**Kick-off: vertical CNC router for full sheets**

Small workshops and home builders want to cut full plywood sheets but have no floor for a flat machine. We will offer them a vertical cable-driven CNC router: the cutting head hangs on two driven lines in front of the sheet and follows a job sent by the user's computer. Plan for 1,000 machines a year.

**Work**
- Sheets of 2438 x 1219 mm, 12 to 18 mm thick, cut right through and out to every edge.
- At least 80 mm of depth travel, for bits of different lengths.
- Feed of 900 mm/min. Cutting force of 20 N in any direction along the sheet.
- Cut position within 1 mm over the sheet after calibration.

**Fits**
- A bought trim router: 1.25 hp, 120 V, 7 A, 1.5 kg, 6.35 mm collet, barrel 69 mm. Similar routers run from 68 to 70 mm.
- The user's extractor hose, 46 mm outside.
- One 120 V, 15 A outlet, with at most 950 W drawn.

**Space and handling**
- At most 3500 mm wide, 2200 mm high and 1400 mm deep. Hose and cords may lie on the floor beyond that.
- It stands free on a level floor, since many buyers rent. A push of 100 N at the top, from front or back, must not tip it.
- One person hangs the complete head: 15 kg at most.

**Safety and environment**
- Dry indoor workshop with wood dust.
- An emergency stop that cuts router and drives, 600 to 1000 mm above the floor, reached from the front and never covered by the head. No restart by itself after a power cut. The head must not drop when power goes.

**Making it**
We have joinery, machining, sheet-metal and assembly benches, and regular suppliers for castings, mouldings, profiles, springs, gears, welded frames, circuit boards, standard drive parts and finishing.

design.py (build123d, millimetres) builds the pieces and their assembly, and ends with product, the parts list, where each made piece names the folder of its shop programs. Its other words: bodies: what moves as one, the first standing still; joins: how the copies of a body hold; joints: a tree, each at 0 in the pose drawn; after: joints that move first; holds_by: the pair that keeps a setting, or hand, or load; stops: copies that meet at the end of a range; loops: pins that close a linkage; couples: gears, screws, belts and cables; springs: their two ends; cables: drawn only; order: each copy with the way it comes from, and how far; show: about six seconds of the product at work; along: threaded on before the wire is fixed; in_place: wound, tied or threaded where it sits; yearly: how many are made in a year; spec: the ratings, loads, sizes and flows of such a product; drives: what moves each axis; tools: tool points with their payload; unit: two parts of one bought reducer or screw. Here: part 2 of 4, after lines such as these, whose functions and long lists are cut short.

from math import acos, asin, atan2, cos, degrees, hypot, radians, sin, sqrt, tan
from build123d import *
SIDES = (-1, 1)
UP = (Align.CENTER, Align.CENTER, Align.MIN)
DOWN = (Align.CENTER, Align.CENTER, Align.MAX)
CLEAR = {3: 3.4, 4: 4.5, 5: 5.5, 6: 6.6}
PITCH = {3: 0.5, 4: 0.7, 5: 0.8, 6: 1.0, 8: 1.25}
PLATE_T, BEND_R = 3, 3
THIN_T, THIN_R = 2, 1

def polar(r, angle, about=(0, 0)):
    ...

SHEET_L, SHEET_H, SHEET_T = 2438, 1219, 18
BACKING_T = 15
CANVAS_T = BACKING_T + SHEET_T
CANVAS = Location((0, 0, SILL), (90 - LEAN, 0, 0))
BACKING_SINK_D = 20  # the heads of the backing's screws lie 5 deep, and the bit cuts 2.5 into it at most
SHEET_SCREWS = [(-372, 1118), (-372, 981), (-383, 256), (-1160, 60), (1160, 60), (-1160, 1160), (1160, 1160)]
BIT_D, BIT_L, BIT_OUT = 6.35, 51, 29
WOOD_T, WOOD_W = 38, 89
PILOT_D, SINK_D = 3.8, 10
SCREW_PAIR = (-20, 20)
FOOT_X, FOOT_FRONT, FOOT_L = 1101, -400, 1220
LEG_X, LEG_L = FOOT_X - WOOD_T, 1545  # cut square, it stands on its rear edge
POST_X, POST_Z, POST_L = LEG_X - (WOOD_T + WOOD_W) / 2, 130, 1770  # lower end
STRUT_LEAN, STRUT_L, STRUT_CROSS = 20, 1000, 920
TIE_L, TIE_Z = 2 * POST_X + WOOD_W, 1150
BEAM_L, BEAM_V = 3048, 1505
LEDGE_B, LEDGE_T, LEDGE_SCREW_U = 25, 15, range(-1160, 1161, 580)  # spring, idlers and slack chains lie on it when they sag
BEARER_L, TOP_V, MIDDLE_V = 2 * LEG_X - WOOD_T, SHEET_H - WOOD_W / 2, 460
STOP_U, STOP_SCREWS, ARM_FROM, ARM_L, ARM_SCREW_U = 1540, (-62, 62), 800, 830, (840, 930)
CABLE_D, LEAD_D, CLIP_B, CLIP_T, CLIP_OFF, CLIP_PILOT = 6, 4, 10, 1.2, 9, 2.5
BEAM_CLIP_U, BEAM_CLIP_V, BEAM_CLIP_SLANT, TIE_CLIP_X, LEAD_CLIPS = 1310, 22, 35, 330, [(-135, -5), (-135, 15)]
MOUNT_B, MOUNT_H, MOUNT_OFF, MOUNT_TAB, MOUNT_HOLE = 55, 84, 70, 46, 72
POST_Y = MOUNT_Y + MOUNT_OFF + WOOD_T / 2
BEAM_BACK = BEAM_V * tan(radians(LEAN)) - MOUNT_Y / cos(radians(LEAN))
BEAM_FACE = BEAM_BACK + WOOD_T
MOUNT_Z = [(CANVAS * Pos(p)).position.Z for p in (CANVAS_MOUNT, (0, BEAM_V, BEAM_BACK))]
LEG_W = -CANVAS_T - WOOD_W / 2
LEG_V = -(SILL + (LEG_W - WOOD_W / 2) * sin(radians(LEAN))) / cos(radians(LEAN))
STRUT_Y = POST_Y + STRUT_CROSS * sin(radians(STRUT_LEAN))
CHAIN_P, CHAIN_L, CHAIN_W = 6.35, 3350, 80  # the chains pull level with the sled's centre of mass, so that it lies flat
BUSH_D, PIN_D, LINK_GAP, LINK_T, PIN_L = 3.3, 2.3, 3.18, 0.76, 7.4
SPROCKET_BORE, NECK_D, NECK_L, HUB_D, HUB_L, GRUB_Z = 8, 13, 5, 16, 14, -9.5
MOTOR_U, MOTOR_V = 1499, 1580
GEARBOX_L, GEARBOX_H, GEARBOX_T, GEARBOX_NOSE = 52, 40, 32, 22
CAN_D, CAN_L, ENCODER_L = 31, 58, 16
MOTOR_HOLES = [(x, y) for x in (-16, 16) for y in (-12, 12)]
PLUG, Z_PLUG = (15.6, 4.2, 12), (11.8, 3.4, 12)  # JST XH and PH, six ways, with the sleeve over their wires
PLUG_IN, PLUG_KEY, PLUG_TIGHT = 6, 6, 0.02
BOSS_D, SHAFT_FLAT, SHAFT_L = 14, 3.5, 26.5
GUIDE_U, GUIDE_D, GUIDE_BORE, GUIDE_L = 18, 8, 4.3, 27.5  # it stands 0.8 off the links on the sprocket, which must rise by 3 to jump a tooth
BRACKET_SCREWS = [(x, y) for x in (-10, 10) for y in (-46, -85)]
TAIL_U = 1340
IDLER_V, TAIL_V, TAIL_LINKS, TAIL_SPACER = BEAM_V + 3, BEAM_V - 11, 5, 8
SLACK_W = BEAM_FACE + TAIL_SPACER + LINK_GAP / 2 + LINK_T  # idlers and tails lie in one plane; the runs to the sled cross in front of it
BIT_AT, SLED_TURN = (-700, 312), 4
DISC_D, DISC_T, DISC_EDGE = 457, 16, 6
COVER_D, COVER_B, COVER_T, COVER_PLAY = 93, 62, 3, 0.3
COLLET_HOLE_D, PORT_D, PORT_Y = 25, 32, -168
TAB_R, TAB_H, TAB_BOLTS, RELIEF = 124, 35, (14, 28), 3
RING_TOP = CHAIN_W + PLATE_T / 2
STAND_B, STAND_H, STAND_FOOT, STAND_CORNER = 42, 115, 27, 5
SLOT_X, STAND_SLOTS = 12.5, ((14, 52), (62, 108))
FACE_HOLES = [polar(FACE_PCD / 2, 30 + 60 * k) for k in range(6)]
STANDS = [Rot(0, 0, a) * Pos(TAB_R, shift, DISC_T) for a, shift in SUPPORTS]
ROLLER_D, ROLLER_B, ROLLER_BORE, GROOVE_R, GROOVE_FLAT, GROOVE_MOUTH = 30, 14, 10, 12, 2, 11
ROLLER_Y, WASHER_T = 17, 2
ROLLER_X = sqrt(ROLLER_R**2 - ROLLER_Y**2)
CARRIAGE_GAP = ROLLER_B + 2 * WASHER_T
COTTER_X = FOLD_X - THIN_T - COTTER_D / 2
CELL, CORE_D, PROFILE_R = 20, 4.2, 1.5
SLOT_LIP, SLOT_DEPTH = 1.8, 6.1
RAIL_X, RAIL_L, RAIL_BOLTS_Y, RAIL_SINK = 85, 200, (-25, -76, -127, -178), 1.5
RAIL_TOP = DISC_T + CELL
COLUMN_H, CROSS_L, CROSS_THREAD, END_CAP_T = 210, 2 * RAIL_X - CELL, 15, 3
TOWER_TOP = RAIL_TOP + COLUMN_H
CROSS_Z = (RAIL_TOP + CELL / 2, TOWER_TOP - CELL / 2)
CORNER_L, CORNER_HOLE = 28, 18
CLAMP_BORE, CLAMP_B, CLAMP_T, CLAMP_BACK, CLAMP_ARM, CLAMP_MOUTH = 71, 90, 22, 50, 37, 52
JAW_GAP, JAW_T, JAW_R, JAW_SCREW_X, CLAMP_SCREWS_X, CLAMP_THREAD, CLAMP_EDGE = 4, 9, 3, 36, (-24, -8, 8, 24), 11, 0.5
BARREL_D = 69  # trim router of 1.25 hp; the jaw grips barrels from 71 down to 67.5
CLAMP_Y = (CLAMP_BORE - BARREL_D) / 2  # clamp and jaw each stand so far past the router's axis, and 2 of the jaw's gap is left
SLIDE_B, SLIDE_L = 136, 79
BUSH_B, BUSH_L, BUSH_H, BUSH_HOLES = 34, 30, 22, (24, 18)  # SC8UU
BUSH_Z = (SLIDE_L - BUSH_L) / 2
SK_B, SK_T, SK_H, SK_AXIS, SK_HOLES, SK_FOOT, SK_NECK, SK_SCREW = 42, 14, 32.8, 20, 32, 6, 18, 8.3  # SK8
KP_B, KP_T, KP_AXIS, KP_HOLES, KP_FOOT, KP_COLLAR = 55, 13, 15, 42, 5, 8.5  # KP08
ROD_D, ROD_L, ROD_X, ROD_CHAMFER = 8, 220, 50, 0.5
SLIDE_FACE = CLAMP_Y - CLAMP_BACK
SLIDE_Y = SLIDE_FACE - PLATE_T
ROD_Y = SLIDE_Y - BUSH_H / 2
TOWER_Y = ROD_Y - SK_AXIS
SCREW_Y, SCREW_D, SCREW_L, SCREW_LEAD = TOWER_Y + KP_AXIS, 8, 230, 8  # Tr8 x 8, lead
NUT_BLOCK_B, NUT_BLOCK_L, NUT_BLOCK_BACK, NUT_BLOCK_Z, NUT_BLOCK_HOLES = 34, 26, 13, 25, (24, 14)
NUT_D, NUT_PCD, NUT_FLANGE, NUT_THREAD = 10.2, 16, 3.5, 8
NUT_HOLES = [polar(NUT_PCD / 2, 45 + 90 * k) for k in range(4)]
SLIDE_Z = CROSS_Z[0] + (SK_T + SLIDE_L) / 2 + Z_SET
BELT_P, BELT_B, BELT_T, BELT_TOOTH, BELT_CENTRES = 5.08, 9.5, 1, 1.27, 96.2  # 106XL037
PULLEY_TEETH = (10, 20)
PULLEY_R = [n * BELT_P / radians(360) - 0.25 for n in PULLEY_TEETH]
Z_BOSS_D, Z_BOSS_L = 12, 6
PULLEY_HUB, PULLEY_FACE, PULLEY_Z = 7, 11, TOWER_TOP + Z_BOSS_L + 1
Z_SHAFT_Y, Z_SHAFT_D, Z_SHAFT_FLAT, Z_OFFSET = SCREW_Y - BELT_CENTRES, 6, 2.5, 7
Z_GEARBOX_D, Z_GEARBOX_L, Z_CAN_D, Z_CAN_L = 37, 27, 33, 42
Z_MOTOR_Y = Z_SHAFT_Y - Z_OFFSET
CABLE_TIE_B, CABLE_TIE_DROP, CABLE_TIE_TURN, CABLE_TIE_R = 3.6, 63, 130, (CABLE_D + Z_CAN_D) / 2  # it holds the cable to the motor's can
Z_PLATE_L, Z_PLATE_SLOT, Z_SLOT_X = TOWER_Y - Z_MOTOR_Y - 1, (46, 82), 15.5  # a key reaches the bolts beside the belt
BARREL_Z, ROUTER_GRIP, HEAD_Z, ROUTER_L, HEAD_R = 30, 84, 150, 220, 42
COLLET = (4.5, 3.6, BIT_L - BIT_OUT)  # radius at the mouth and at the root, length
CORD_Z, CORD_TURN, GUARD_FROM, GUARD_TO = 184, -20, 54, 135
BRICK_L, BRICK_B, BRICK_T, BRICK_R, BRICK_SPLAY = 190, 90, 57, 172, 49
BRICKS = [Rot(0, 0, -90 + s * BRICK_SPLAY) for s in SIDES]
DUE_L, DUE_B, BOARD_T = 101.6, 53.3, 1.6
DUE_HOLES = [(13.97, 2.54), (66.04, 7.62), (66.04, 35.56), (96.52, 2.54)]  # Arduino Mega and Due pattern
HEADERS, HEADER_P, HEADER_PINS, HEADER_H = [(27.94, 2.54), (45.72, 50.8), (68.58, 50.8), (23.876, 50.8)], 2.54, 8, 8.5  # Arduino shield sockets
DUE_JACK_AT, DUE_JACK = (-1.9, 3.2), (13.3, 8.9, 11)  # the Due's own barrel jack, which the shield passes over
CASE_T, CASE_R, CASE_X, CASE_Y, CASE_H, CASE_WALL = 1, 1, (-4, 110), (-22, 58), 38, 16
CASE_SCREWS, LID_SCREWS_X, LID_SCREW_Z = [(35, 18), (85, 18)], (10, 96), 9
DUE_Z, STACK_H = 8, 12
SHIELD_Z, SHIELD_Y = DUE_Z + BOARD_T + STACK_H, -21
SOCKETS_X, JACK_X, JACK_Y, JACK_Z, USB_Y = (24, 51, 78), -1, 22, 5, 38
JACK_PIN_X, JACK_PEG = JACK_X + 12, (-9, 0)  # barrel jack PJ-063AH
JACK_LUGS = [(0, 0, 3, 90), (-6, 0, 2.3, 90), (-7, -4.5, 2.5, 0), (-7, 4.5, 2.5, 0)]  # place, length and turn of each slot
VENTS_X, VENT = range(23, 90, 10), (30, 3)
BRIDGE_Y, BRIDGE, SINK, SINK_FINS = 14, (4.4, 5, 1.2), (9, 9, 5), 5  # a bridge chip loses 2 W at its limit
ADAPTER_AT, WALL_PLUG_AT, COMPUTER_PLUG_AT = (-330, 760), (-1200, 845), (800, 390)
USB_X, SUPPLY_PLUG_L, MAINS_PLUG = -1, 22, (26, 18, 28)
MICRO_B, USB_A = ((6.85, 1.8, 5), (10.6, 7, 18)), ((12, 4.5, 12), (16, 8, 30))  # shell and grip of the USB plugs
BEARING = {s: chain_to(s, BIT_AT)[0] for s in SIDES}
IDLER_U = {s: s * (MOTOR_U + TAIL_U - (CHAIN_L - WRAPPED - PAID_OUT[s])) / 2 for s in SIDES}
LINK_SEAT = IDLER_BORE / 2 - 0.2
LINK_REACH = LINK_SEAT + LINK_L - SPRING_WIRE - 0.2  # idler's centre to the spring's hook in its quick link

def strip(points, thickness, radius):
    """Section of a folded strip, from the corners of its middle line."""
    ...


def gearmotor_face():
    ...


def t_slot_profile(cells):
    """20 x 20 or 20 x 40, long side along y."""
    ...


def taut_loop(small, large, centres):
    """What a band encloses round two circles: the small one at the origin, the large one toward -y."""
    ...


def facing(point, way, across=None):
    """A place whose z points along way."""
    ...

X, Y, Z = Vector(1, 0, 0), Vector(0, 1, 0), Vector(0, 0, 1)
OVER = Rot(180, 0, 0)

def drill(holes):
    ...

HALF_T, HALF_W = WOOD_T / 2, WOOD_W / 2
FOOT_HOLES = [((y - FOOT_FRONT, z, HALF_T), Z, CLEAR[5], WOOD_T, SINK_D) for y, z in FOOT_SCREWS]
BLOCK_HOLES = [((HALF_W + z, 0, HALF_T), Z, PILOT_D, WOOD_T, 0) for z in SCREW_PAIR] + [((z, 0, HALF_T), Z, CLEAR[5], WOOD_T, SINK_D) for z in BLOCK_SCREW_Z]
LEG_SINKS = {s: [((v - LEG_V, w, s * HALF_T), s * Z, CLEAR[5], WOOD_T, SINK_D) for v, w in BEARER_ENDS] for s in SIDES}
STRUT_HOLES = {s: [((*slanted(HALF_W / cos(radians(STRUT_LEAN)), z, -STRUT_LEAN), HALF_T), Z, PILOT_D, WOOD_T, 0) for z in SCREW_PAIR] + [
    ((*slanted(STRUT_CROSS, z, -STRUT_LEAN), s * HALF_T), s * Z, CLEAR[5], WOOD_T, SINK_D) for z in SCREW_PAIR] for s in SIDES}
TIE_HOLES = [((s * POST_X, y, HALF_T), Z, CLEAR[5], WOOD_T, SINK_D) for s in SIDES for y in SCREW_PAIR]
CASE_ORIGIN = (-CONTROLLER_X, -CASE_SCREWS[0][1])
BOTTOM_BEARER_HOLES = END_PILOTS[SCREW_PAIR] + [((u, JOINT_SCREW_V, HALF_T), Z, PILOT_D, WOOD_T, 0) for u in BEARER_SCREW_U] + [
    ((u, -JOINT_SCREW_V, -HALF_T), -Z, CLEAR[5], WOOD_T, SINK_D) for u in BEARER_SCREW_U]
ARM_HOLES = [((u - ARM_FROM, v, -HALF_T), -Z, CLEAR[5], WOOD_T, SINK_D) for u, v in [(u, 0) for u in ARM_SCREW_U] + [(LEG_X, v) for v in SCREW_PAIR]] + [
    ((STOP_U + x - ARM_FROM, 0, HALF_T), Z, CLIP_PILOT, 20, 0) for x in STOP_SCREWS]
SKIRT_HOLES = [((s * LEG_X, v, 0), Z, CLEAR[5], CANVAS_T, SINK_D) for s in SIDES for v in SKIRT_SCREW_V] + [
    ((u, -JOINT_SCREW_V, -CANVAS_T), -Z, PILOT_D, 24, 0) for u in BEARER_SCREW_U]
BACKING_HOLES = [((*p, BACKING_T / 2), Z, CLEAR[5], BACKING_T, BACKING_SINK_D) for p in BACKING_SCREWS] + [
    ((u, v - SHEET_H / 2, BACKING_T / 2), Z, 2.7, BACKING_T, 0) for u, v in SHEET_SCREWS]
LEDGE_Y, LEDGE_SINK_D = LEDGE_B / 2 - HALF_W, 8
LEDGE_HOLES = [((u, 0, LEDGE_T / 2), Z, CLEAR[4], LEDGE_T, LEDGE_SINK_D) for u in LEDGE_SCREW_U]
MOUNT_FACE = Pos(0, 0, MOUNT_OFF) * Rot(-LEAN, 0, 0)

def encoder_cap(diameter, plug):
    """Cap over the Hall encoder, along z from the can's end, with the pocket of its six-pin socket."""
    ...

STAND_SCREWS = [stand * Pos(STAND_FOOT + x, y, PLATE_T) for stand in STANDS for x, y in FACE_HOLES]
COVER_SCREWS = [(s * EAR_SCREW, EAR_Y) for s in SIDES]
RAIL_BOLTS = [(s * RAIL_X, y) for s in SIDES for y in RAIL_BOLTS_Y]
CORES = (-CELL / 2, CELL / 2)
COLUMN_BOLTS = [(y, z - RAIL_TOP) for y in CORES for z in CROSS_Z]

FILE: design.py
def make_crosspiece():
    with BuildPart() as piece:
        extrude(t_slot_profile(2), amount=CROSS_L / 2, both=True)
        with Locations(*[facing((0, y, s * CROSS_L / 2), s * Z) for s in SIDES for y in CORES]):
            Cylinder(2.5, CROSS_THREAD, align=DOWN, mode=Mode.SUBTRACT)
    return piece.part


def make_rail_cap():
    with BuildPart() as cap:
        with BuildSketch():
            RectangleRounded(CELL, CELL, PROFILE_R)
        extrude(amount=END_CAP_T)
        chamfer(cap.edges().group_by(Axis.Z)[-1], 0.5)
        Cylinder(CORE_D / 2 + 0.02, 6, align=DOWN)
    return cap.part


def t_nut(size):
    """z = 0 on the profile's face, x along the slot."""
    side = [(2.9, -0.6), (2.9, -SLOT_LIP), (5, -SLOT_LIP), (5, -3.5), (3.2, -5.4)]
    with BuildPart() as nut:
        with BuildSketch(Plane.YZ):
            Polygon(*side, *[(-y, z) for y, z in side[::-1]], align=None)
        extrude(amount=5, both=True)
        Hole(size / 2)
    return nut.part


def make_corner_bracket():
    """Bought cast bracket 2028: its legs lie along +y and +z."""
    with BuildPart() as bracket:
        with BuildSketch(Plane.YZ):
            Polygon((0, 0), (CORNER_L, 0), (CORNER_L, PLATE_T), (PLATE_T, CORNER_L), (0, CORNER_L), align=None)
        extrude(amount=CELL / 2, both=True)
        with Locations((0, PLATE_T, PLATE_T)):
            Box(CELL - 5, CORNER_L, CORNER_L, align=(Align.CENTER, Align.MIN, Align.MIN), mode=Mode.SUBTRACT)
        with Locations((0, CORNER_HOLE, 0), facing((0, 0, CORNER_HOLE), Y)):
            Cylinder(CLEAR[5] / 2, PLATE_T, align=UP, mode=Mode.SUBTRACT)
    return bracket.part


def make_rod():
    with BuildPart() as rod:
        Cylinder(ROD_D / 2, ROD_L, align=UP)
        chamfer(rod.edges().filter_by(GeomType.CIRCLE), ROD_CHAMFER)
    return rod.part


def make_rod_support():
    """SK8: the rod on z, the base toward -y, the pinch screw from +x."""
    base = (Align.CENTER, Align.MIN)
    with BuildPart() as support:
        with BuildSketch():
            with Locations((0, -SK_AXIS)):
                Rectangle(SK_B, SK_FOOT, align=base)
                Rectangle(SK_NECK, SK_H, align=base)
            chamfer([v for v in vertices() if v.Y > 0], 1)
            Circle(ROD_D / 2, mode=Mode.SUBTRACT)
            Rectangle(1.2, SK_H, align=base, mode=Mode.SUBTRACT)
        extrude(amount=SK_T / 2, both=True)
        with Locations(*[facing((s * SK_HOLES / 2, -SK_AXIS, 0), Y) for s in SIDES]):
            Cylinder(CLEAR[5] / 2, SK_FOOT, align=UP, mode=Mode.SUBTRACT)
        with Locations(facing((SK_NECK / 2, SK_SCREW, 0), X)):
            CounterBoreHole(CLEAR[4] / 2, 3.7, 4.5, SK_NECK / 2)
            Hole(2, SK_NECK)
    return support.part


BUSH_TAPS = [(a * BUSH_HOLES[0] / 2, b * BUSH_HOLES[1] / 2) for a in SIDES for b in SIDES]


def make_bush_block():
    """SC8UU: the rod on z, the mounting face toward +y."""
    half, top = BUSH_B / 2, BUSH_H / 2
    side = [(half, top), (half, -7), (9, -7), (5, -top)]
    with BuildPart() as block:
        with BuildSketch():
            Polygon(*side, *[(-x, y) for x, y in side[::-1]], align=None)
            Circle(ROD_D / 2 + 0.02, mode=Mode.SUBTRACT)
        extrude(amount=BUSH_L / 2, both=True)
        with Locations(*[facing((0, 0, s * BUSH_L / 2), s * Z) for s in SIDES]):
            Cylinder(7.5, 2.5, align=DOWN, mode=Mode.SUBTRACT)
        with Locations(*[facing((x, top, z), Y) for x, z in BUSH_TAPS]):
            Cylinder(2, 9, align=DOWN, mode=Mode.SUBTRACT)
    return block.part


def make_pillow_block():
    """KP08 housing with the bearing's outer ring; the base toward -y."""
    base = (Align.CENTER, Align.MIN)
    with BuildPart() as block:
        with BuildSketch():
            Circle(13.5)
            with Locations((0, -KP_AXIS)):
                Rectangle(KP_B, KP_FOOT, align=base)
                Rectangle(27, KP_AXIS, align=base)
            fillet([v for v in vertices() if abs(v.Y + KP_AXIS - KP_FOOT) < 0.01 and abs(v.X) < 14], 2)
        extrude(amount=KP_T / 2, both=True)
        Hole(6.03)
        Cylinder(8.03, 4.06, mode=Mode.SUBTRACT)
        with Locations(*[facing((0, 0, s * KP_T / 2), s * Z) for s in SIDES]):
            Cylinder(10.5, 3, align=DOWN, mode=Mode.SUBTRACT)
        with Locations(*[facing((s * KP_HOLES / 2, -KP_AXIS, 0), Y) for s in SIDES]):
            Cylinder(CLEAR[4] / 2, KP_FOOT, align=UP, mode=Mode.SUBTRACT)
    return block.part


def make_pillow_ring():
    """Inner ring of the KP08, with a collar for its grub screw."""
    with BuildPart() as ring:
        with Locations((0, 0, -4)):
            Cylinder(6, KP_COLLAR + 7, align=UP)
        Cylinder(8, 4)
        Hole(SCREW_D / 2)
        with Locations(facing((0, 0, KP_COLLAR), Y)):
            Cylinder(1.5, 8, align=UP, mode=Mode.SUBTRACT)
    return ring.part


def make_lead_screw():
    with BuildPart() as screw:
        Cylinder(SCREW_D / 2 - 0.01, SCREW_L, align=UP)
        chamfer(screw.edges().filter_by(GeomType.CIRCLE), 1)
    return screw.part


def make_lead_nut():
    """Brass flange nut; z = 0 on the face that bears on its block."""
    with BuildPart() as nut:
        Cylinder(11, NUT_FLANGE, align=DOWN)
        with Locations((0, 0, 10)):
            Cylinder(NUT_D / 2, 15, align=DOWN)
        Hole(SCREW_D / 2 + 0.02)
        with Locations(*NUT_HOLES):
            Hole(CLEAR[3] / 2)
    return nut.part


NUT_BLOCK_TAPS = [(a * NUT_BLOCK_HOLES[0] / 2, b * NUT_BLOCK_HOLES[1] / 2) for a in SIDES for b in SIDES]
NUT_BLOCK_FACE, NUT_BLOCK_BORE = SLIDE_Y - SCREW_Y, NUT_D + 0.3


def make_nut_block():
    """The screw on z, the face for the slide plate toward +y."""
    with BuildPart() as block:
        with Locations((0, -NUT_BLOCK_BACK)):
            Box(NUT_BLOCK_B, NUT_BLOCK_BACK + NUT_BLOCK_FACE, NUT_BLOCK_L, align=(Align.CENTER, Align.MIN, Align.CENTER))
        drill([((0, 0, -NUT_BLOCK_L / 2), -Z, NUT_BLOCK_BORE, NUT_BLOCK_L, NUT_BLOCK_BORE + 1)])
        for places, size in (([facing((*p, -NUT_BLOCK_L / 2), -Z) for p in NUT_HOLES], 3), ([facing((x, NUT_BLOCK_FACE, z), Y) for x, z in NUT_BLOCK_TAPS], 4)):
            with Locations(*places):
                tapped_hole(size, NUT_THREAD + 1)
    return block.part


def tapped_hole(size, depth):
    Cylinder(size / 2, depth, align=DOWN, mode=Mode.SUBTRACT)
    Cylinder((size - PITCH[size]) / 2, depth + 2 * PITCH[size], align=DOWN, mode=Mode.SUBTRACT)


BUSHES = [(a * ROD_X, b * BUSH_Z) for a in SIDES for b in SIDES]
BUSH_SCREWS = [(x + dx, z + dz) for x, z in BUSHES for dx, dz in BUSH_TAPS]
NUT_BLOCK_SCREWS = [(x, NUT_BLOCK_Z + z) for x, z in NUT_BLOCK_TAPS]


def make_slide_plate():
    with BuildPart() as plate:
        with BuildSketch():
            RectangleRounded(SLIDE_B, SLIDE_L, 3)
            with Locations(*BUSH_SCREWS, *NUT_BLOCK_SCREWS):
                Circle(CLEAR[4] / 2, mode=Mode.SUBTRACT)
            with Locations(*[(x, 0) for x in CLAMP_SCREWS_X]):
                Circle(CLEAR[5] / 2, mode=Mode.SUBTRACT)
        extrude(amount=PLATE_T)
    return plate.part


def clamp_outline():
    with BuildSketch() as outline:
        with Locations((0, -CLAMP_BACK)):
            Rectangle(CLAMP_B, CLAMP_BACK + CLAMP_ARM, align=(Align.CENTER, Align.MIN))
        Circle(CLAMP_BORE / 2, mode=Mode.SUBTRACT)
        with Locations((0, CLAMP_ARM)):
            Rectangle(CLAMP_MOUTH, CLAMP_ARM, mode=Mode.SUBTRACT)
    return outline.sketch


def jaw_outline():
    low = CLAMP_ARM + JAW_GAP
    with BuildSketch() as outline:
        with Locations((0, low)):
            Rectangle(CLAMP_B, JAW_T, align=(Align.CENTER, Align.MIN))
            Rectangle(CLAMP_MOUTH - 2 * JAW_R, low - 28.5, align=(Align.CENTER, Align.MAX))
        Circle(CLAMP_BORE / 2, mode=Mode.SUBTRACT)
        fillet([v for v in outline.vertices() if abs(v.Y - low) < 0.01 and abs(v.X) < CLAMP_MOUTH / 2], JAW_R + 0.2)
    return outline.sketch


JAW_THREAD = 13


def make_router_clamp():
    """Bore 71 for the barrel of a trim router."""
    with BuildPart() as clamp:
        extrude(clamp_outline(), amount=CLAMP_T / 2, both=True)
        chamfer(clamp.edges().group_by(Axis.Z)[0] + clamp.edges().group_by(Axis.Z)[-1], CLAMP_EDGE)
        with Locations(*[facing((x, -CLAMP_BACK, 0), -Y) for x in CLAMP_SCREWS_X]):
            tapped_hole(5, CLAMP_THREAD)
        with Locations(*[facing((s * JAW_SCREW_X, CLAMP_ARM, 0), Y) for s in SIDES]):
            tapped_hole(5, JAW_THREAD)
    return clamp.part


def make_clamp_jaw():
    with BuildPart() as jaw:
        extrude(jaw_outline(), amount=CLAMP_T / 2, both=True)
        chamfer(jaw.edges().group_by(Axis.Z)[0] + jaw.edges().group_by(Axis.Z)[-1], CLAMP_EDGE)
        with Locations(*[facing((s * JAW_SCREW_X, CLAMP_ARM, 0), Y) for s in SIDES]):
            Hole(CLEAR[5] / 2)
    return jaw.part


def make_z_motor_plate():
    """Origin on the gearbox's middle, x toward the lead screw; the slots set the belt's tension."""
    with BuildPart() as plate:
        with BuildSketch():
            Circle(STAND_B / 2)
            Rectangle(Z_PLATE_L, STAND_B, align=(Align.MIN, Align.CENTER))
            fillet(vertices().group_by(Axis.X)[-1], STAND_CORNER)
            add(gearmotor_face(), mode=Mode.SUBTRACT)
            with Locations(*[(sum(Z_PLATE_SLOT) / 2, s * Z_SLOT_X) for s in SIDES]):
                SlotCenterToCenter(Z_PLATE_SLOT[1] - Z_PLATE_SLOT[0], CLEAR[4], mode=Mode.SUBTRACT)
        extrude(amount=PLATE_T)
    return plate.part


def make_z_gearbox():
    """Bought 37 mm gearmotor: z = 0 on its face, the shaft off centre toward +x."""
    with BuildPart() as case:
        Cylinder(Z_GEARBOX_D / 2, Z_GEARBOX_L, align=DOWN)
        chamfer(case.edges().filter_by(GeomType.CIRCLE), 0.5)
        Cylinder(Z_CAN_D / 2, Z_GEARBOX_L + Z_CAN_L, align=DOWN)
        with Locations((Z_OFFSET, 0, Z_BOSS_L)):
            Cylinder(Z_BOSS_D / 2, Z_BOSS_L, align=DOWN)
            Cylinder(Z_SHAFT_D / 2 + 0.02, Z_BOSS_L + 15, align=DOWN, mode=Mode.SUBTRACT)
        with Locations(*FACE_HOLES):
            Cylinder(1.5, 7, align=DOWN, mode=Mode.SUBTRACT)
    return case.part


def make_z_encoder():
    return encoder_cap(Z_CAN_D + 1, Z_PLUG)


def make_z_shaft():
    with BuildPart() as shaft:
        with Locations((0, 0, 22)):
            Cylinder(Z_SHAFT_D / 2 - 0.01, 36.9, align=DOWN)
        chamfer(shaft.edges().group_by(Axis.Z)[-1], 0.4)
        with Locations((Z_SHAFT_FLAT, 0, Z_BOSS_L + 1)):
            Box(2, Z_SHAFT_D, 20, align=(Align.MIN, Align.CENTER, Align.MIN), mode=Mode.SUBTRACT)
    return shaft.part


def pulley(teeth, radius, bore, hub, flange, grub):
    """XL pulley, z = 0 under its hub; grub screws on +x and +y."""
    with BuildPart() as wheel:
        Cylinder(hub / 2, PULLEY_HUB, align=UP)
        with Locations((0, 0, PULLEY_HUB), (0, 0, PULLEY_HUB + PULLEY_FACE + 1)):
            Cylinder(flange / 2, 1, align=UP)
        with BuildSketch(Plane.XY.offset(PULLEY_HUB + 1)):
            Circle(radius)
            with PolarLocations(radius, teeth):
                Polygon((-1.4, -0.7), (0.2, -1.4), (0.2, 1.4), (-1.4, 0.7), align=None, mode=Mode.SUBTRACT)
        extrude(amount=PULLEY_FACE)
        with BuildSketch(Plane.XY.offset(PULLEY_HUB + PULLEY_FACE + 2)):
            Circle(radius - 1.5)
            Circle(radius - 2.1, mode=Mode.SUBTRACT)
        extrude(amount=-0.4, mode=Mode.SUBTRACT)
        Hole(bore / 2)
        with Locations(*[facing((0, 0, PULLEY_HUB / 2), way) for way in (X, Y)]):
            Cylinder(grub / 2, hub, align=UP, mode=Mode.SUBTRACT)
    return wheel.part


def make_screw_pulley():
    return pulley(PULLEY_TEETH[0], PULLEY_R[0], SCREW_D, 19, 21, 3)


def make_motor_pulley():
    return pulley(PULLEY_TEETH[1], PULLEY_R[1], Z_SHAFT_D, 22, 38, 4)


def make_belt():
    """Origin on the screw's pulley, the motor's toward -y."""
    small, large = PULLEY_R
    splay = degrees(asin((large - small) / BELT_CENTRES))
    inside = taut_loop(small, large, BELT_CENTRES)
    with BuildSketch() as teeth:  # those in the pulleys' grooves are left out
        with Locations(*[Location(polar(8 + k * BELT_P, splay - 90, polar(small, splay)), splay) for k in range(16)]):
            Polygon((0.3, -1.4), (0.3, 1.4), (-BELT_TOOTH, 0.7), (-BELT_TOOTH, -0.7), align=None)
        mirror(about=Plane.YZ)
    with BuildPart() as belt:
        with BuildSketch():
            offset(inside, BELT_T)
            add(inside, mode=Mode.SUBTRACT)
            add(teeth.sketch)
        extrude(amount=BELT_B / 2, both=True)
    return belt.part


# ---------------------------------------------------------------- router, a bought unit
def make_router_barrel():
    r = BARREL_D / 2
    with BuildPart() as barrel:
        with BuildSketch(Plane.XZ):
            Polygon((7.05, BARREL_Z), (16, BARREL_Z), (19, BARREL_Z + 7), (r - 3, BARREL_Z + 7), (r, BARREL_Z + 10), (r, HEAD_Z), (0, HEAD_Z), (0, 70), (7.05, 70), align=None)
            with Locations(*[(r, z) for z in range(120, 146, 8)]):
                Rectangle(2, 2.5, mode=Mode.SUBTRACT)
        revolve()
        with Locations((0, 0, BARREL_Z + 7)):
            with PolarLocations(26, 8):
                Box(8, 12, 6, align=UP, mode=Mode.SUBTRACT)
    return barrel.part


def make_router_collar():
    """The ribbed depth ring, which rests on the clamp."""
    with BuildPart() as collar:
        with Locations((0, 0, ROUTER_GRIP + CLAMP_T / 2)):
            Cylinder(HEAD_R - 1, 19, align=UP)
            chamfer(collar.edges().group_by(Axis.Z)[-1], 2.5)
            with Locations((0, 0, 7)):
                with PolarLocations(HEAD_R - 1, 18):
                    Box(2.4, 4, 12, align=UP, mode=Mode.SUBTRACT)
        Hole(BARREL_D / 2)
    return collar.part


def make_router_head():
    """Brush housing with its grille, vents, switch and cord guard; the cord leaves along +x."""
    with BuildPart() as head:
        with BuildSketch(Plane.XZ):
            with BuildLine():
                Polyline((0, ROUTER_L), (0, HEAD_Z), (HEAD_R - 4, HEAD_Z))
                FilletPolyline((HEAD_R - 4, HEAD_Z), (HEAD_R, HEAD_Z + 12), (HEAD_R, ROUTER_L - 22), (HEAD_R - 9, ROUTER_L), (0, ROUTER_L), radius=6)
            make_face()
        revolve()
        # cord boss and guard
        with BuildSketch(Plane.YZ.offset(HEAD_R - 12)):
            with Locations((0, CORD_Z - 4)):
                RectangleRounded(38, 50, 9)
        with BuildSketch(Plane.YZ.offset(GUARD_FROM)):
            with Locations((0, CORD_Z - 1)):
                RectangleRounded(27, 31, 8)
        loft()
        with Locations(facing((GUARD_FROM, 0, CORD_Z), X)):
            Cone(9.5, 6, GUARD_TO - GUARD_FROM, align=UP)
        with Locations(facing((GUARD_TO, 0, CORD_Z), X)):
            Cylinder(7.5, 5, align=DOWN)
        # switch under its boot, and speed dial
        with BuildSketch(Plane.YZ.offset(6 - HEAD_R)):
            with Locations((0, CORD_Z - 4)):
                RectangleRounded(20, 26, 4)
        extrude(amount=-9)
        with Locations((0, HEAD_R - 9, CORD_Z)):
            Cylinder(11, 6)
        # scoops for the four housing screws, with their heads
        with Locations((0, 0, ROUTER_L - 24)):
            with Locations(*[polar(HEAD_R - 4.5, a) for a in (-40, 40, 140, 220)]):
                Cylinder(5.5, 24, align=UP, mode=Mode.SUBTRACT)
                Cylinder(3.2, 2.5, align=UP)
        # shoulder vents
        with Locations((0, 0, ROUTER_L - 14)):
            with Locations(*[Rot(0, 0, a + 7 * k) * Pos(HEAD_R - 3, 0) for a in (0, 90, 180, 270) for k in range(-2, 3)]):
                Box(9, 2, 10, align=UP, mode=Mode.SUBTRACT)
        # grille
        with BuildSketch(Plane.XY.offset(ROUTER_L)):
            with Locations(*[(x, 0) for x in (-15, -10, -5, 5, 10, 15)]):
                Rectangle(2.2, 2 * HEAD_R)
            Circle(27, mode=Mode.INTERSECT)
            with Locations(*[(0, y) for y in (-9, 9)]):
                Rectangle(2 * HEAD_R, 1.5, mode=Mode.SUBTRACT)
            for radius in (20.5, 25.5):
                for middle in (0, 180):
                    span = degrees(acos(18.5 / radius))
                    SlotArc(Edge.make_circle(radius, start_angle=middle - span, end_angle=middle + span), 2.2)
        extrude(amount=-4, mode=Mode.SUBTRACT)
    return head.part


def make_router_spindle():
    """Shaft and nut, with the cone for a collet of 6.35."""
    with BuildPart() as spindle:
        with BuildSketch():
            RegularPolygon(8.5, 6, major_radius=False)
        extrude(amount=14)
        chamfer(spindle.edges().group_by(Axis.Z)[0], 1.5)
        Cylinder(7, 69.9, align=UP)
        Cone(*COLLET, align=UP, mode=Mode.SUBTRACT)
    return spindle.part


def make_collet():
    """Four sprung jaws, which the nut drives into the spindle's cone; drawn closed on the shank."""
    with BuildPart() as collet:
        Cone(*COLLET, align=UP)
        Hole(BIT_D / 2 - 0.02)
        for turn in (0, 90):
            Box(3 * COLLET[0], 0.8, COLLET[2] - 4, rotation=(0, 0, turn), align=UP, mode=Mode.SUBTRACT)
    return collet.part


def make_bit():
    """Straight bit with two flutes, z = 0 at its tip."""
    with BuildPart() as bit:
        Cylinder(BIT_D / 2, BIT_L, align=UP)
        with PolarLocations(0, 2):
            with Locations((0.8, 0)):
                Box(BIT_D, BIT_D, 24, align=(Align.MIN,) * 3, mode=Mode.SUBTRACT)
    return bit.part


# ---------------------------------------------------------------- controller
CASE_MID = (sum(CASE_X) / 2, sum(CASE_Y) / 2)
CASE_L, CASE_B = CASE_X[1] - CASE_X[0], CASE_Y[1] - CASE_Y[0]
STANDOFF_D, LID_PLAY, LID_SIDE = 4.2, 0.3, 0.2
SOCKET = (17.4, 11.5, 6.1)  # JST S6B-XH-A
SHIELD_TOP = SHIELD_Z + BOARD_T
USB_Z = DUE_Z + BOARD_T + 1.5


def make_case_base():
    mid = CASE_T / 2
    section = strip([(CASE_Y[0] + mid, CASE_WALL), (CASE_Y[0] + mid, mid), (CASE_Y[1] - mid, mid), (CASE_Y[1] - mid, CASE_WALL)], CASE_T, CASE_R)
    with BuildPart() as base:
        extrude(Plane.YZ.offset(CASE_MID[0]) * section, amount=CASE_L / 2, both=True)
        with Locations(*DUE_HOLES):
            Hole(STANDOFF_D / 2)
        with Locations(*CASE_SCREWS):
            Hole(2)
        with Locations(*[facing((x, CASE_MID[1], LID_SCREW_Z), Y) for x in LID_SCREWS_X]):
            Hole(STANDOFF_D / 2)
    return base.part


def make_case_lid():
    """Four flanges fold down over the base: motor sockets below, supply and USB at one end, vents on top."""
    mid, bend = CASE_T / 2, CASE_T + CASE_R
    half_l, half_b = CASE_L / 2 + LID_PLAY + CASE_T, CASE_B / 2 + LID_SIDE + CASE_T
    with BuildPart() as lid:
        for plane, half, other in ((Plane.YZ, half_b, half_l), (Plane.XZ, half_l, half_b)):
            section = strip([(mid - half, 0.5), (mid - half, CASE_H - mid), (half - mid, CASE_H - mid), (half - mid, 0.5)], CASE_T, CASE_R)
            extrude(Pos(*CASE_MID) * (plane * section), amount=other - bend - 0.5, both=True)
        with BuildSketch(Plane.XY.offset(CASE_H)):
            with Locations(*[(x, CASE_MID[1]) for x in VENTS_X]):
                SlotOverall(*VENT, rotation=90)
        extrude(amount=-CASE_T, mode=Mode.SUBTRACT)
        with BuildSketch(Plane.XZ.offset(-CASE_Y[0])):
            with Locations(*[(x, SHIELD_TOP + SOCKET[2] / 2) for x in SOCKETS_X]):
                RectangleRounded(SOCKET[0] + 2, SOCKET[2] + 3, 1)
        extrude(amount=2 * CASE_T, mode=Mode.SUBTRACT)
        with BuildSketch(Plane.YZ.offset(CASE_X[0])):
            with Locations((JACK_Y, SHIELD_TOP + JACK_Z)):
                Circle(5.5)
            with Locations((USB_Y, USB_Z)):
                RectangleRounded(13, 9, 2)
        extrude(amount=-2 * CASE_T, mode=Mode.SUBTRACT)
        with Locations(*[facing((x, CASE_MID[1], LID_SCREW_Z), Y) for x in LID_SCREWS_X]):
            Cylinder(CLEAR[3] / 2, 2 * CASE_B, mode=Mode.SUBTRACT)
    return lid.part


def header_row():
    return [(k * HEADER_P, 0) for k in range(HEADER_PINS)]


def make_due():
    """Arduino Due with its shield sockets, processor, barrel jack and programming port."""
    with BuildPart() as due:
        Box(DUE_L, DUE_B, BOARD_T, align=(Align.MIN,) * 3)
        with Locations((0, 0, BOARD_T)):
            with Locations((48, 26)):
                Box(20, 20, 1.5, align=UP)
            with Locations((2, USB_Y)):
                Box(6, 7.6, 3, align=UP)
            with Locations(DUE_JACK_AT):
                Box(*DUE_JACK, align=(Align.MIN,) * 3)
            with Locations(*HEADERS):
                with Locations(*header_row()):
                    Box(HEADER_P, HEADER_P, HEADER_H, align=UP)
                    Box(0.7, 0.7, HEADER_H, align=UP, mode=Mode.SUBTRACT)
        with Locations(*DUE_HOLES):
            Hole(1.6)
        with Locations(facing((USB_X, USB_Y, USB_Z - DUE_Z), -X, Y)):
            Box(*MICRO_B[0], align=DOWN, mode=Mode.SUBTRACT)
    return due.part


def usb_plug(shell, grip):
    with BuildPart() as plug:
        Box(*grip, align=UP)
        fillet(plug.edges().filter_by(Axis.Z), 2)
        Box(shell[0], shell[1] + 2 * PLUG_TIGHT, shell[2], align=DOWN)
    return plug.part


def make_shield():
    with BuildPart() as shield:
        with Locations((0, SHIELD_Y)):
            Box(DUE_L, DUE_B - SHIELD_Y, BOARD_T, align=(Align.MIN,) * 3)
        with Locations(*DUE_HOLES):
            Hole(1.6)
        with BuildSketch():
            for x, y, length, turn in JACK_LUGS:
                with Locations((JACK_PIN_X + x, JACK_Y + y)):
                    SlotOverall(length, 1, rotation=turn)
            with Locations((JACK_PIN_X + JACK_PEG[0], JACK_Y + JACK_PEG[1])):
                Circle(0.8)
        extrude(amount=BOARD_T, mode=Mode.SUBTRACT)
    return shield.part


def make_pin_header():
    """z = 0 under the shield."""
    with BuildPart() as header:
        with Locations(*header_row()):
            Box(HEADER_P, HEADER_P, 2.5, align=DOWN)
            Box(0.64, 0.64, 8.5, align=DOWN)
    return header.part


def make_bridge_chip():
    """HTSSOP-16."""
    with BuildPart() as chip:
        Box(*BRIDGE, align=UP)
        with GridLocations(0, 0.65, 1, 8):
            Box(BRIDGE[0] + 2, 0.25, 0.3, align=UP)
    return chip.part


def make_chip_sink():
    pitch = (SINK[0] - 1) / (SINK_FINS - 1)
    with BuildPart() as sink:
        Box(*SINK, align=UP)
        with Locations((0, 0, 1.2)):
            with GridLocations(pitch, 0, SINK_FINS - 1, 1):
                Box(pitch - 1, *SINK[1:], align=UP, mode=Mode.SUBTRACT)
    return sink.part


def make_motor_socket():
    """z = 0 at its mouth; -y lies on the shield."""
    with BuildPart() as socket:
        Box(SOCKET[0], SOCKET[2], SOCKET[1], align=DOWN)
        Box(*PLUG[:2], PLUG_IN, align=DOWN, mode=Mode.SUBTRACT)
        with Locations((0, PLUG[1] / 2)):
            Box(PLUG_KEY, 2, PLUG_IN, align=DOWN, mode=Mode.SUBTRACT)
    return socket.part


def make_supply_jack():
    """Barrel jack 5.5 x 2.1; z = 0 at its mouth, -y on the shield."""
    with BuildPart() as jack:
        with Locations((0, -JACK_Z)):
            Box(9, 9, 13, align=(Align.CENTER, Align.MIN, Align.MAX))
        Cylinder(2.75, 9.5, align=DOWN, mode=Mode.SUBTRACT)
    return jack.part


def make_supply_plug():
    with BuildPart() as plug:
        Cylinder(2.75, 9.5, align=DOWN)
        Cylinder(4.75, SUPPLY_PLUG_L, align=UP)
        chamfer(plug.edges().group_by(Axis.Z)[-1], 2)
    return plug.part


def make_spacer():
    """M3 spacer, male and female."""
    with BuildPart() as spacer:
        with BuildSketch():
            RegularPolygon(2.5, 6, major_radius=False)
        extrude(amount=STACK_H)
        Cylinder(1.5, 6, align=DOWN)
        with Locations((0, 0, STACK_H)):
            Cylinder(1.5, 7, align=DOWN, mode=Mode.SUBTRACT)
    return spacer.part


STOP_BOX, STOP_BUTTON_X, START_BUTTON_X, START_D = (104, 70, 76), 24, -28, 22
STOP_OUTLETS = [facing((-STOP_BOX[0] / 2, y, 52), -X, Z) for y in (-15, 15)]


def make_stop_box():
    """Bought no-volt release switch with two outlets in its inner end; a collar shrouds the start button. z = 0 on the arm."""
    with BuildPart() as box:
        Box(*STOP_BOX, align=UP)
        fillet(box.edges().filter_by(Axis.Z), 6)
        Box(STOP_SCREWS[1] - STOP_SCREWS[0] + 16, 24, PLATE_T, align=UP)
        with Locations(*[(x, 0) for x in STOP_SCREWS]):
            Hole(2)
        with Locations((START_BUTTON_X, 0, STOP_BOX[2])):
            Cylinder(START_D / 2 + 3, 8, align=UP)
            Cylinder(START_D / 2 + 0.3, 8, align=UP, mode=Mode.SUBTRACT)
        with Locations(*[outlet * Pos(x, 0) for outlet in STOP_OUTLETS for x in (-6.35, 6.35)]):
            Box(1.5, 6.4, 16, align=DOWN, mode=Mode.SUBTRACT)
    return box.part


def make_start_button():
    with BuildPart() as button:
        Cylinder(START_D / 2, 7, align=UP)
        fillet(button.edges().group_by(Axis.Z)[-1], 1)
    return button.part


def make_stop_button():
    with BuildPart() as button:
        Cylinder(11, 14, align=UP)
        with Locations((0, 0, 14)):
            Cylinder(20, 12, align=UP)
        fillet(button.edges().group_by(Axis.Z)[-1], 7)
    return button.part


def make_mains_plug():
    """NEMA 1-15 blades."""
    with BuildPart() as plug:
        with BuildSketch():
            RectangleRounded(*MAINS_PLUG[:2], 5)
        extrude(amount=MAINS_PLUG[2], taper=8)
        with Locations((-6.35, 0), (6.35, 0)):
            Box(1.5 + 2 * PLUG_TIGHT, 6.4, 16, align=DOWN)
    return plug.part


def cable_clip(diameter):
    """P-clip: origin under its screw; the cable runs along x."""
    outside = diameter / 2 + CLIP_T
    with BuildPart() as clip:
        with BuildSketch(Plane.YZ):
            with Locations((-CLIP_B / 2, 0)):
                Rectangle(CLIP_B / 2 + CLIP_OFF, 2 * CLIP_T, align=(Align.MIN, Align.MIN))
            with Locations((CLIP_OFF, outside)):
                Circle(outside)
                Circle(diameter / 2, mode=Mode.SUBTRACT)
        extrude(amount=CLIP_B / 2, both=True)
        Hole(2)
    return clip.part


ADAPTER = (150, 60, 37)


def make_adapter():
    with BuildPart() as adapter:
        Box(*ADAPTER, align=UP)
        fillet(adapter.edges(), 4)
    return adapter.part


# ---------------------------------------------------------------- standard fasteners
def hex_socket(top, across, depth):
    with BuildSketch(Plane.XY.offset(top), mode=Mode.PRIVATE) as socket:
        RegularPolygon(across / 2, 6, major_radius=False)
    extrude(socket.sketch, amount=-depth, mode=Mode.SUBTRACT)


def cross_recess(top, span):
    with Locations((0, 0, top)):
        for turn in (0, 90):
            Box(span, span / 5, span / 3, rotation=(0, 0, turn), align=DOWN, mode=Mode.SUBTRACT)

def screw(kind, d, length):
    """Origin under the head, or on top of a countersunk one; the shank points to -z."""
    r, tip = d / 2, 0.12 * d
    key = {3: 2, 4: 2.5, 5: 3, 6: 4}.get(d)
    if kind == "ISO4762":
        big, key = {3: (2.75, 2.5), 4: (3.5, 3), 5: (4.25, 4)}[d]
        head = [(r, 0), (big, 0), (big, 0.9 * d), (big - 0.1 * d, d)]
    elif kind in ("ISO10642", "WOOD"):
        big = 1.12 * d if kind == "ISO10642" else d
        head = [(r, r - big), (big, 0)]
    elif kind == "ISO4026":
        head, key = [(r, 0)], d / 2
    else:
        big, high = {"ISO7380": (0.95, 0.55), "ISO7045": (0.95, 0.78), "TAPPING": (0.95, 0.83)}[kind]
        big, high = big * d, high * d
        head = [(r, 0), (big, 0), (big, high * (0.15 if kind == "ISO7380" else 0.5))]
    point = [(0.1 * r, -length), (r, d - length)] if kind in ("WOOD", "TAPPING") else [(r - tip, -length), (r, tip - length)]
    domed = kind in ("ISO7380", "ISO7045", "TAPPING")
    top = (0.5 * big, high) if domed else head[-1]
    with BuildPart() as part:
        with BuildSketch(Plane.XZ):
            with BuildLine():
                Polyline(top, (0, top[1]), (0, -length), *point, *head)
                if domed:
                    RadiusArc(head[-1], top, -big)
            make_face()
        revolve()
        if kind in ("WOOD", "TAPPING", "ISO7045"):
            cross_recess(top[1], 0.95 * d)
        else:
            hex_socket(top[1], key, 0.4 * d)
    return part.part


def lock_nut(d):
    across, body, high = {3: (5.5, 2.4, 4), 8: (13, 6.8, 9.2)}[d]
    with BuildPart() as nut:
        with BuildSketch():
            RegularPolygon(across / 2, 6, major_radius=False)
        extrude(amount=body)
        with Locations((0, 0, body)):
            Cone(0.47 * across, 0.4 * across, high - body, align=UP)
        Hole(d / 2)
    return nut.part


def washer(bore, outside, thickness):
    with BuildPart() as ring:
        Cylinder(outside / 2, thickness, align=UP)
        Hole(bore / 2)
    return ring.part


def make_wing_nut():
    with BuildPart() as nut:
        Cone(6, 4.8, 7.8, align=UP)
        with BuildSketch(Plane.XZ):
            Polygon((4, 2.8), (6, 2.8), (15, 12), (13, 15.6), (9, 15.6), (4, 7.8), align=None)
            fillet([v for v in vertices() if v.Y > 10], 2)
            mirror(about=Plane.YZ)
        extrude(amount=1.2, both=True)
        Hole(3)
    return nut.part


def nail(d, length):
    with BuildPart() as part:
        with BuildSketch(Plane.XZ):
            Polygon((0, -length), (d / 2, 1.5 * d - length), (d / 2, 0), (1.1 * d, 0), (1.1 * d, 0.3 * d), (0, 0.3 * d), align=None)
        revolve()
    return part.part


def make_clinch_nut():
    with BuildPart() as nut:
        Cylinder(3.15, 1.5, align=UP)
        Cylinder(STANDOFF_D / 2, 0.9, align=DOWN)
        Hole(1.5)
    return nut.part


# ---------------------------------------------------------------- where the copies stand
HAND = {-1: "left", 1: "right"}
INWARD = {-1: Rot(0, 0, 0), 1: Rot(0, 0, 180)}
LOWER_SIDE = {-1: OVER, 1: Rot(0, 0, 0)}
FEET = [facing((s * FOOT_X, FOOT_FRONT, HALF_W), s * X, Y) for s in SIDES]
BLOCKS = [facing((s * LEG_X, POST_Y, 0), s * X, Z) for s in SIDES]
STRUTS = {s: facing((s * LEG_X, STRUT_Y, 0), X, (0, -sin(radians(STRUT_LEAN)), cos(radians(STRUT_LEAN)))) for s in SIDES}
TIE = facing((0, POST_Y + WOOD_T, TIE_Z), Y, -X)
LEGS = {s: CANVAS * facing((s * LEG_X, LEG_V, LEG_W), X, Y) for s in SIDES}
BOTTOM_BEARER = CANVAS * Pos(0, 0, -CANVAS_T - HALF_T)
BED_BACK = -CANVAS_T - WOOD_W
STOP_ARM = CANVAS * Pos(ARM_FROM, MIDDLE_V, BED_BACK - HALF_T)
LEDGE = CANVAS * Pos(0, BEAM_V + LEDGE_Y, BEAM_FACE + LEDGE_T / 2)
MOUNTS = [Location((s * POST_X, POST_Y - HALF_T, z), (90, 0, 0)) for z in MOUNT_Z for s in SIDES]
BACKING = CANVAS * Pos(0, SHEET_H / 2, -SHEET_T - BACKING_T / 2)
DRIVES = {s: CANVAS * Pos(s * MOTOR_U, MOTOR_V, BEAM_FACE) for s in SIDES}
AXLES = {s: CANVAS * Pos(s * MOTOR_U, MOTOR_V, CHAIN_W) for s in SIDES}
PHASE = {s: Rot(0, 0, BEARING[s] + 90 * s) for s in SIDES}
WRAPS = {s: AXLES[s] * Rot(0, 0, BEARING[s]) * LOWER_SIDE[s] for s in SIDES}
ENCODERS = {s: DRIVES[s] * INWARD[s] * facing((GEARBOX_L - GEARBOX_NOSE + CAN_L, 0, -GEARBOX_T / 2), X, Y) for s in SIDES}
IDLERS = {s: CANVAS * Pos(IDLER_U[s], IDLER_V, SLACK_W) * INWARD[s] for s in SIDES}
TAILS = {s: CANVAS * Pos(s * TAIL_U, TAIL_V, SLACK_W) * INWARD[-s] for s in SIDES}
SLED = CANVAS * Location((*BIT_AT, 0), (0, 0, SLED_TURN))
CARRIAGES = {s: CANVAS * Location((*BIT_AT, CHAIN_W), (0, 0, BEARING[s])) for s in SIDES}
ROLLERS = [CARRIAGES[s] * Pos(ROLLER_X, k * ROLLER_Y) for s in SIDES for k in SIDES]
RING_BOLTS = [SLED * stand * facing((0, s * SLOT_X, RING_TOP - DISC_T - drop), X) for stand in STANDS for s in SIDES for drop in TAB_BOLTS]
CORNERS = [SLED * Location((s * RAIL_X, y, RAIL_TOP), (0, 0, turn)) for s in SIDES for y, turn in ((TOWER_Y, 0), (TOWER_Y - 2 * CELL, 180))]
CORNER_SEATS = [c * seat for seat in (facing((0, CORNER_HOLE, 0), Z, Y), facing((0, 0, CORNER_HOLE), Y, Z)) for c in CORNERS]
COLUMNS = [SLED * Pos(s * RAIL_X, TOWER_Y - CELL, RAIL_TOP) * INWARD[-s] for s in SIDES]
SK8S = [SLED * Location((s * ROD_X, ROD_Y, z), (0, 90 - 90 * s, 0)) for z in CROSS_Z for s in SIDES]
SK_SEATS = [SLED * facing((s * ROD_X + k * SK_HOLES / 2, TOWER_Y, z), Y, X) for z in CROSS_Z for s in SIDES for k in SIDES]
KP08S = [SLED * Pos(0, SCREW_Y, z) for z in CROSS_Z]
KP_SEATS = [SLED * facing((s * KP_HOLES / 2, TOWER_Y, z), Y, X) for z in CROSS_Z for s in SIDES]
Z_PLATE_SEATS = [SLED * Pos(s * Z_SLOT_X, TOWER_Y - CELL + y, TOWER_TOP) for y in CORES for s in SIDES]
SLIDE = SLED * Pos(0, 0, SLIDE_Z)
NUT = SLIDE * Pos(0, SCREW_Y, NUT_BLOCK_Z - NUT_BLOCK_L / 2)
Z_MOTOR = SLED * Location((0, Z_MOTOR_Y, TOWER_TOP), (0, 0, 90))
Z_ENCODER = Z_MOTOR * Pos(0, 0, -Z_GEARBOX_L - Z_CAN_L) * OVER * Rot(0, 0, 90)
SCREW_PULLEY = SLED * Pos(0, SCREW_Y, PULLEY_Z)
MOTOR_PULLEY = Z_MOTOR * Pos(Z_OFFSET, 0, PULLEY_Z - TOWER_TOP)
ROUTER = SLIDE * Location((0, 0, -ROUTER_GRIP), (0, 0, CORD_TURN))
ELBOW = SLED * Pos(0, PORT_Y, DISC_T)
CONTROL = TIE * Pos(*CASE_ORIGIN, HALF_T)
SOCKETS = [CONTROL * facing((x, SHIELD_Y, SHIELD_TOP + SOCKET[2] / 2), -Y, X) for x in SOCKETS_X]
BRIDGES = [CONTROL * Pos(x, BRIDGE_Y, SHIELD_TOP) for x in SOCKETS_X]
JACK = CONTROL * facing((JACK_X, JACK_Y, SHIELD_TOP + JACK_Z), -X, -Y)
CASE_WALLS = [CONTROL * facing((x, y, LID_SCREW_Z), s * Y) for s, y in zip(SIDES, CASE_Y) for x in LID_SCREWS_X]
STOP = CANVAS * Pos(STOP_U, MIDDLE_V, BED_BACK)
OUTLETS = [STOP * outlet for outlet in STOP_OUTLETS]
ADAPTER_PLACE = Pos(*ADAPTER_AT)
USB_PORT = CONTROL * facing((USB_X, USB_Y, USB_Z), -X, Y)
WALL_PLUG = facing((*WALL_PLUG_AT, MAINS_PLUG[1] / 2), X, Y)
COMPUTER_PLUG = facing((*COMPUTER_PLUG_AT, USB_A[1][1] / 2), -X, Y)
CABLE_TIE = Z_MOTOR * Rot(0, 0, CABLE_TIE_TURN) * Pos(0, CABLE_TIE_R, -CABLE_TIE_DROP)
# Each clip's x points along its cable, toward the controller
BEAM_CLIPS = {s: CANVAS * facing((s * BEAM_CLIP_U, BEAM_V + BEAM_CLIP_V, BEAM_BACK), -Z, polar(1, -90 - s * BEAM_CLIP_SLANT)) for s in SIDES}
TIE_CLIPS = {s: TIE * Pos(-s * TIE_CLIP_X, 0, HALF_T) * INWARD[-s] for s in SIDES}
Z_CLIP = CANVAS * facing((0, MIDDLE_V, BED_BACK), -Z, Y)
CLIPS, SMALL_CLIPS = [*BEAM_CLIPS.values(), *TIE_CLIPS.values(), Z_CLIP], [TIE * Pos(*p, HALF_T) for p in LEAD_CLIPS]


def mouths(place, holes, sink=SINK_D):
    """Where the screws stand in a timber's countersunk holes."""
    return [place * facing(mouth, way) for mouth, way, _, _, size in holes if size == sink]


AT = {
    "Foot": FEET,
    "Block": BLOCKS,
    "Post": [facing((s * POST_X, POST_Y, POST_Z), s * Y, Z) for s in SIDES],
    "Leg": [LEGS[s] for s in SIDES],
    "Left strut": [STRUTS[-1]],
    "Right strut": [STRUTS[1]],
    "Upper tie": [TIE],
    "Post screw": [p for block in BLOCKS for p in mouths(block, BLOCK_HOLES)],
    "Frame screw": [p for foot in FEET for p in mouths(foot, FOOT_HOLES)] + [p for s in SIDES for p in mouths(STRUTS[s], STRUT_HOLES[s])],
    "Tie screw": mouths(TIE, TIE_HOLES),
    "Stud mount": MOUNTS,
    "Mount screw": [m * Pos(0, s * MOUNT_HOLE, PLATE_T) for m in MOUNTS for s in SIDES],
    "Beam screw": [m * MOUNT_FACE * Pos(0, y, -PLATE_T) * OVER for m in MOUNTS for y in SCREW_PAIR],
    "Top bearer": [BOTTOM_BEARER * Pos(0, TOP_V)],
    "Middle bearer": [CANVAS * facing((0, MIDDLE_V, LEG_W), -Y, X)],
    "Bottom bearer": [BOTTOM_BEARER],
    "Bearer screw": [p for s in SIDES for p in mouths(LEGS[s], LEG_SINKS[s])],
    "Stop arm": [STOP_ARM],
    "Arm screw": mouths(STOP_ARM, ARM_HOLES),
    "Backing": [BACKING],
    "Backing screw": [p * Pos(0, 0, (SINK_D - BACKING_SINK_D) / 2) for p in mouths(BACKING, BACKING_HOLES, BACKING_SINK_D)],
    "Skirt": [CANVAS],
    "Skirt screw": mouths(CANVAS, SKIRT_HOLES),
    "Joint screw": mouths(BOTTOM_BEARER, BOTTOM_BEARER_HOLES),
    "Work sheet": [CANVAS],
    "Sheet screw": [CANVAS * Pos(u, v, -0.5) for u, v in SHEET_SCREWS],
    "Beam": [CANVAS * Pos(0, BEAM_V, BEAM_BACK + HALF_T)],
    "Ledge": [LEDGE],
    "Ledge screw": mouths(LEDGE, LEDGE_HOLES, LEDGE_SINK_D),
    "Motor bracket": [DRIVES[s] for s in SIDES],
    "Bracket screw": [DRIVES[s] * Pos(*p, PLATE_T) for s in SIDES for p in BRACKET_SCREWS],
    "Worm gearbox": [DRIVES[s] * INWARD[s] for s in SIDES],
    "Worm encoder": [ENCODERS[s] for s in SIDES],
    "Worm shaft": [DRIVES[s] * PHASE[s] for s in SIDES],
    "Motor washer": [DRIVES[s] * Pos(*p, PLATE_T) for s in SIDES for p in MOTOR_HOLES],
    "Motor screw": [DRIVES[s] * Pos(*p, PLATE_T + 0.8) for s in SIDES for p in MOTOR_HOLES],
    "Drive sprocket": [AXLES[s] * PHASE[s] for s in SIDES],
    "Sprocket grub": [AXLES[s] * PHASE[s] * facing((SHAFT_FLAT + 5, 0, GRUB_Z), X) for s in SIDES],
    "Chain guide": [DRIVES[s] * Pos(s * GUIDE_U, 0, PLATE_T) for s in SIDES],
    "Guide screw": [DRIVES[s] * Pos(s * GUIDE_U, 0, PLATE_T + GUIDE_L) for s in SIDES],
    "Chain wrap": [WRAPS[s] for s in SIDES],
    "Chain tail": [TAILS[s] for s in SIDES],
    "Tail spacer": [CANVAS * Pos(s * TAIL_U, TAIL_V, BEAM_FACE) for s in SIDES],
    "Small nail": [TAILS[s] * Pos(0, 0, LINK_GAP / 2 + LINK_T) for s in SIDES],
    "Idler sprocket": [IDLERS[s] for s in SIDES],
    "Quick link": [IDLERS[s] * Pos(LINK_SEAT, 0) for s in SIDES],
    "Spring": [IDLERS[-1] * facing((LINK_REACH, 0, 0), X, Y)],
    "Disc": [SLED],
    "Dust cover": [SLED * Pos(0, 0, DISC_T - COVER_T)],
    "Cover screw": [SLED * Pos(*p, DISC_T) for p in COVER_SCREWS],
    "L-bracket": [SLED * p for p in STANDS],
    "Bracket wood screw": [SLED * p for p in STAND_SCREWS],
    "Ring": [SLED * Pos(0, 0, RING_TOP)],
    "Ring bolt": [p * Pos(0, 0, -PLATE_T) * OVER for p in RING_BOLTS],
    "Ring nut": [p * Pos(0, 0, PLATE_T) for p in RING_BOLTS],
    "Carriage": [CARRIAGES[s] for s in SIDES],
    "Roller tyre": ROLLERS,
    "Roller hub": ROLLERS,
    "Roller washer": [p * Pos(0, 0, z) for p in ROLLERS for z in (-CARRIAGE_GAP / 2, ROLLER_B / 2)],
    "Shoulder bolt": [p * Pos(0, 0, CARRIAGE_GAP / 2 + THIN_T) for p in ROLLERS],
    "Roller nut": [p * OVER * Pos(0, 0, CARRIAGE_GAP / 2 + THIN_T) for p in ROLLERS],
    "Chain end": [CARRIAGES[s] * LOWER_SIDE[s] for s in SIDES],
    "Cotter": [CARRIAGES[s] * facing((COTTER_X, 0, 0), -s * Y, Z) for s in SIDES],
    "Rail": [SLED * facing((s * RAIL_X, 0, DISC_T + CELL / 2), -Y, X) for s in SIDES],
    "Rail cap": [SLED * facing((s * RAIL_X, y, DISC_T + CELL / 2), way, X) for y, way in ((0, Y), (-RAIL_L, -Y)) for s in SIDES],
    "Rail T-nut": [SLED * facing((*p, DISC_T), -Z, Y) for p in RAIL_BOLTS],
    "Rail bolt": [SLED * Pos(*p, RAIL_SINK) * OVER for p in RAIL_BOLTS],
    "Corner bracket": CORNERS,
    "Corner T-nut": CORNER_SEATS,
    "Corner bolt": [p * Pos(0, 0, PLATE_T) for p in CORNER_SEATS],
    "Column": COLUMNS,
    "Crosspiece": [SLED * facing((0, TOWER_Y - CELL, z), X, -Z) for z in CROSS_Z],
    "Column bolt": [p * facing((CELL / 2 - SLOT_DEPTH, y, z), X) for p in COLUMNS for y, z in COLUMN_BOLTS],
    "Rod support": SK8S,
    "Pinch screw": [p * facing((SK_NECK / 2 - 4.5, SK_SCREW, 0), X) for p in SK8S],
    "Support T-nut": SK_SEATS,
    "Support washer": [p * Pos(0, 0, SK_FOOT) for p in SK_SEATS],
    "Support bolt": [p * Pos(0, 0, SK_FOOT + 1) for p in SK_SEATS],
    "Rod": [SLED * Pos(s * ROD_X, ROD_Y, CROSS_Z[0] - SK_T / 2) for s in SIDES],
    "Pillow block": KP08S,
    "Pillow ring": KP08S,
    "Pillow grub": [p * facing((0, SCREW_D / 2 + 3, KP_COLLAR), Y) for p in KP08S],
    "Small T-nut": KP_SEATS + Z_PLATE_SEATS,
    "Pillow bolt": [p * Pos(0, 0, KP_FOOT) for p in KP_SEATS],
    "Lead screw": [SLED * Pos(0, SCREW_Y, RAIL_TOP)],
    "Lead nut": [NUT],
    "Nut screw": [NUT * Pos(*p, -NUT_FLANGE) * OVER for p in NUT_HOLES],
    "Nut block": [SLIDE * Pos(0, SCREW_Y, NUT_BLOCK_Z)],
    "Bush block": [SLIDE * Pos(x, ROD_Y, z) for x, z in BUSHES],
    "Slide plate": [SLIDE * facing((0, SLIDE_FACE, 0), -Y, X)],
    "Slide screw": [SLIDE * facing((x, SLIDE_FACE, z), Y) for x, z in BUSH_SCREWS + NUT_BLOCK_SCREWS],
    "Router clamp": [SLIDE * Pos(0, CLAMP_Y)],
    "Clamp bolt": [SLIDE * facing((x, SLIDE_Y, 0), -Y) for x in CLAMP_SCREWS_X],
    "Clamp jaw": [SLIDE * Pos(0, -CLAMP_Y)],
    "Jaw bolt": [SLIDE * facing((s * JAW_SCREW_X, CLAMP_ARM + JAW_GAP + JAW_T - CLAMP_Y, 0), Y) for s in SIDES],
    "Z motor plate": [Z_MOTOR],
    "Plate bolt": [p * Pos(0, 0, PLATE_T) for p in Z_PLATE_SEATS],
    "Z gearbox": [Z_MOTOR],
    "Z encoder": [Z_ENCODER],
    "Z shaft": [Z_MOTOR * Pos(Z_OFFSET, 0)],
    "Z motor bolt": [Z_MOTOR * Pos(*p, PLATE_T) for p in FACE_HOLES],
    "Motor pulley": [MOTOR_PULLEY],
    "Large grub": [MOTOR_PULLEY * facing(way * (r + 8) + Z * PULLEY_HUB / 2, way) for way, r in ((X, Z_SHAFT_FLAT), (Y, Z_SHAFT_D / 2))],
    "Screw pulley": [SCREW_PULLEY],
    "Small grub": [SCREW_PULLEY * facing(way * (SCREW_D / 2 + 5) + Z * PULLEY_HUB / 2, way) for way in (X, Y)],
    "Belt": [SCREW_PULLEY * Pos(0, 0, PULLEY_HUB + 1 + PULLEY_FACE / 2)],
    "Router barrel": [ROUTER],
    "Router collar": [ROUTER],
    "Router head": [ROUTER],
    "Router spindle": [ROUTER],
    "Collet": [ROUTER],
    "Bit": [ROUTER * Pos(0, 0, -BIT_OUT)],
    "Brick": [SLED * p * Pos(BRICK_R, 0, DISC_T) for p in BRICKS],
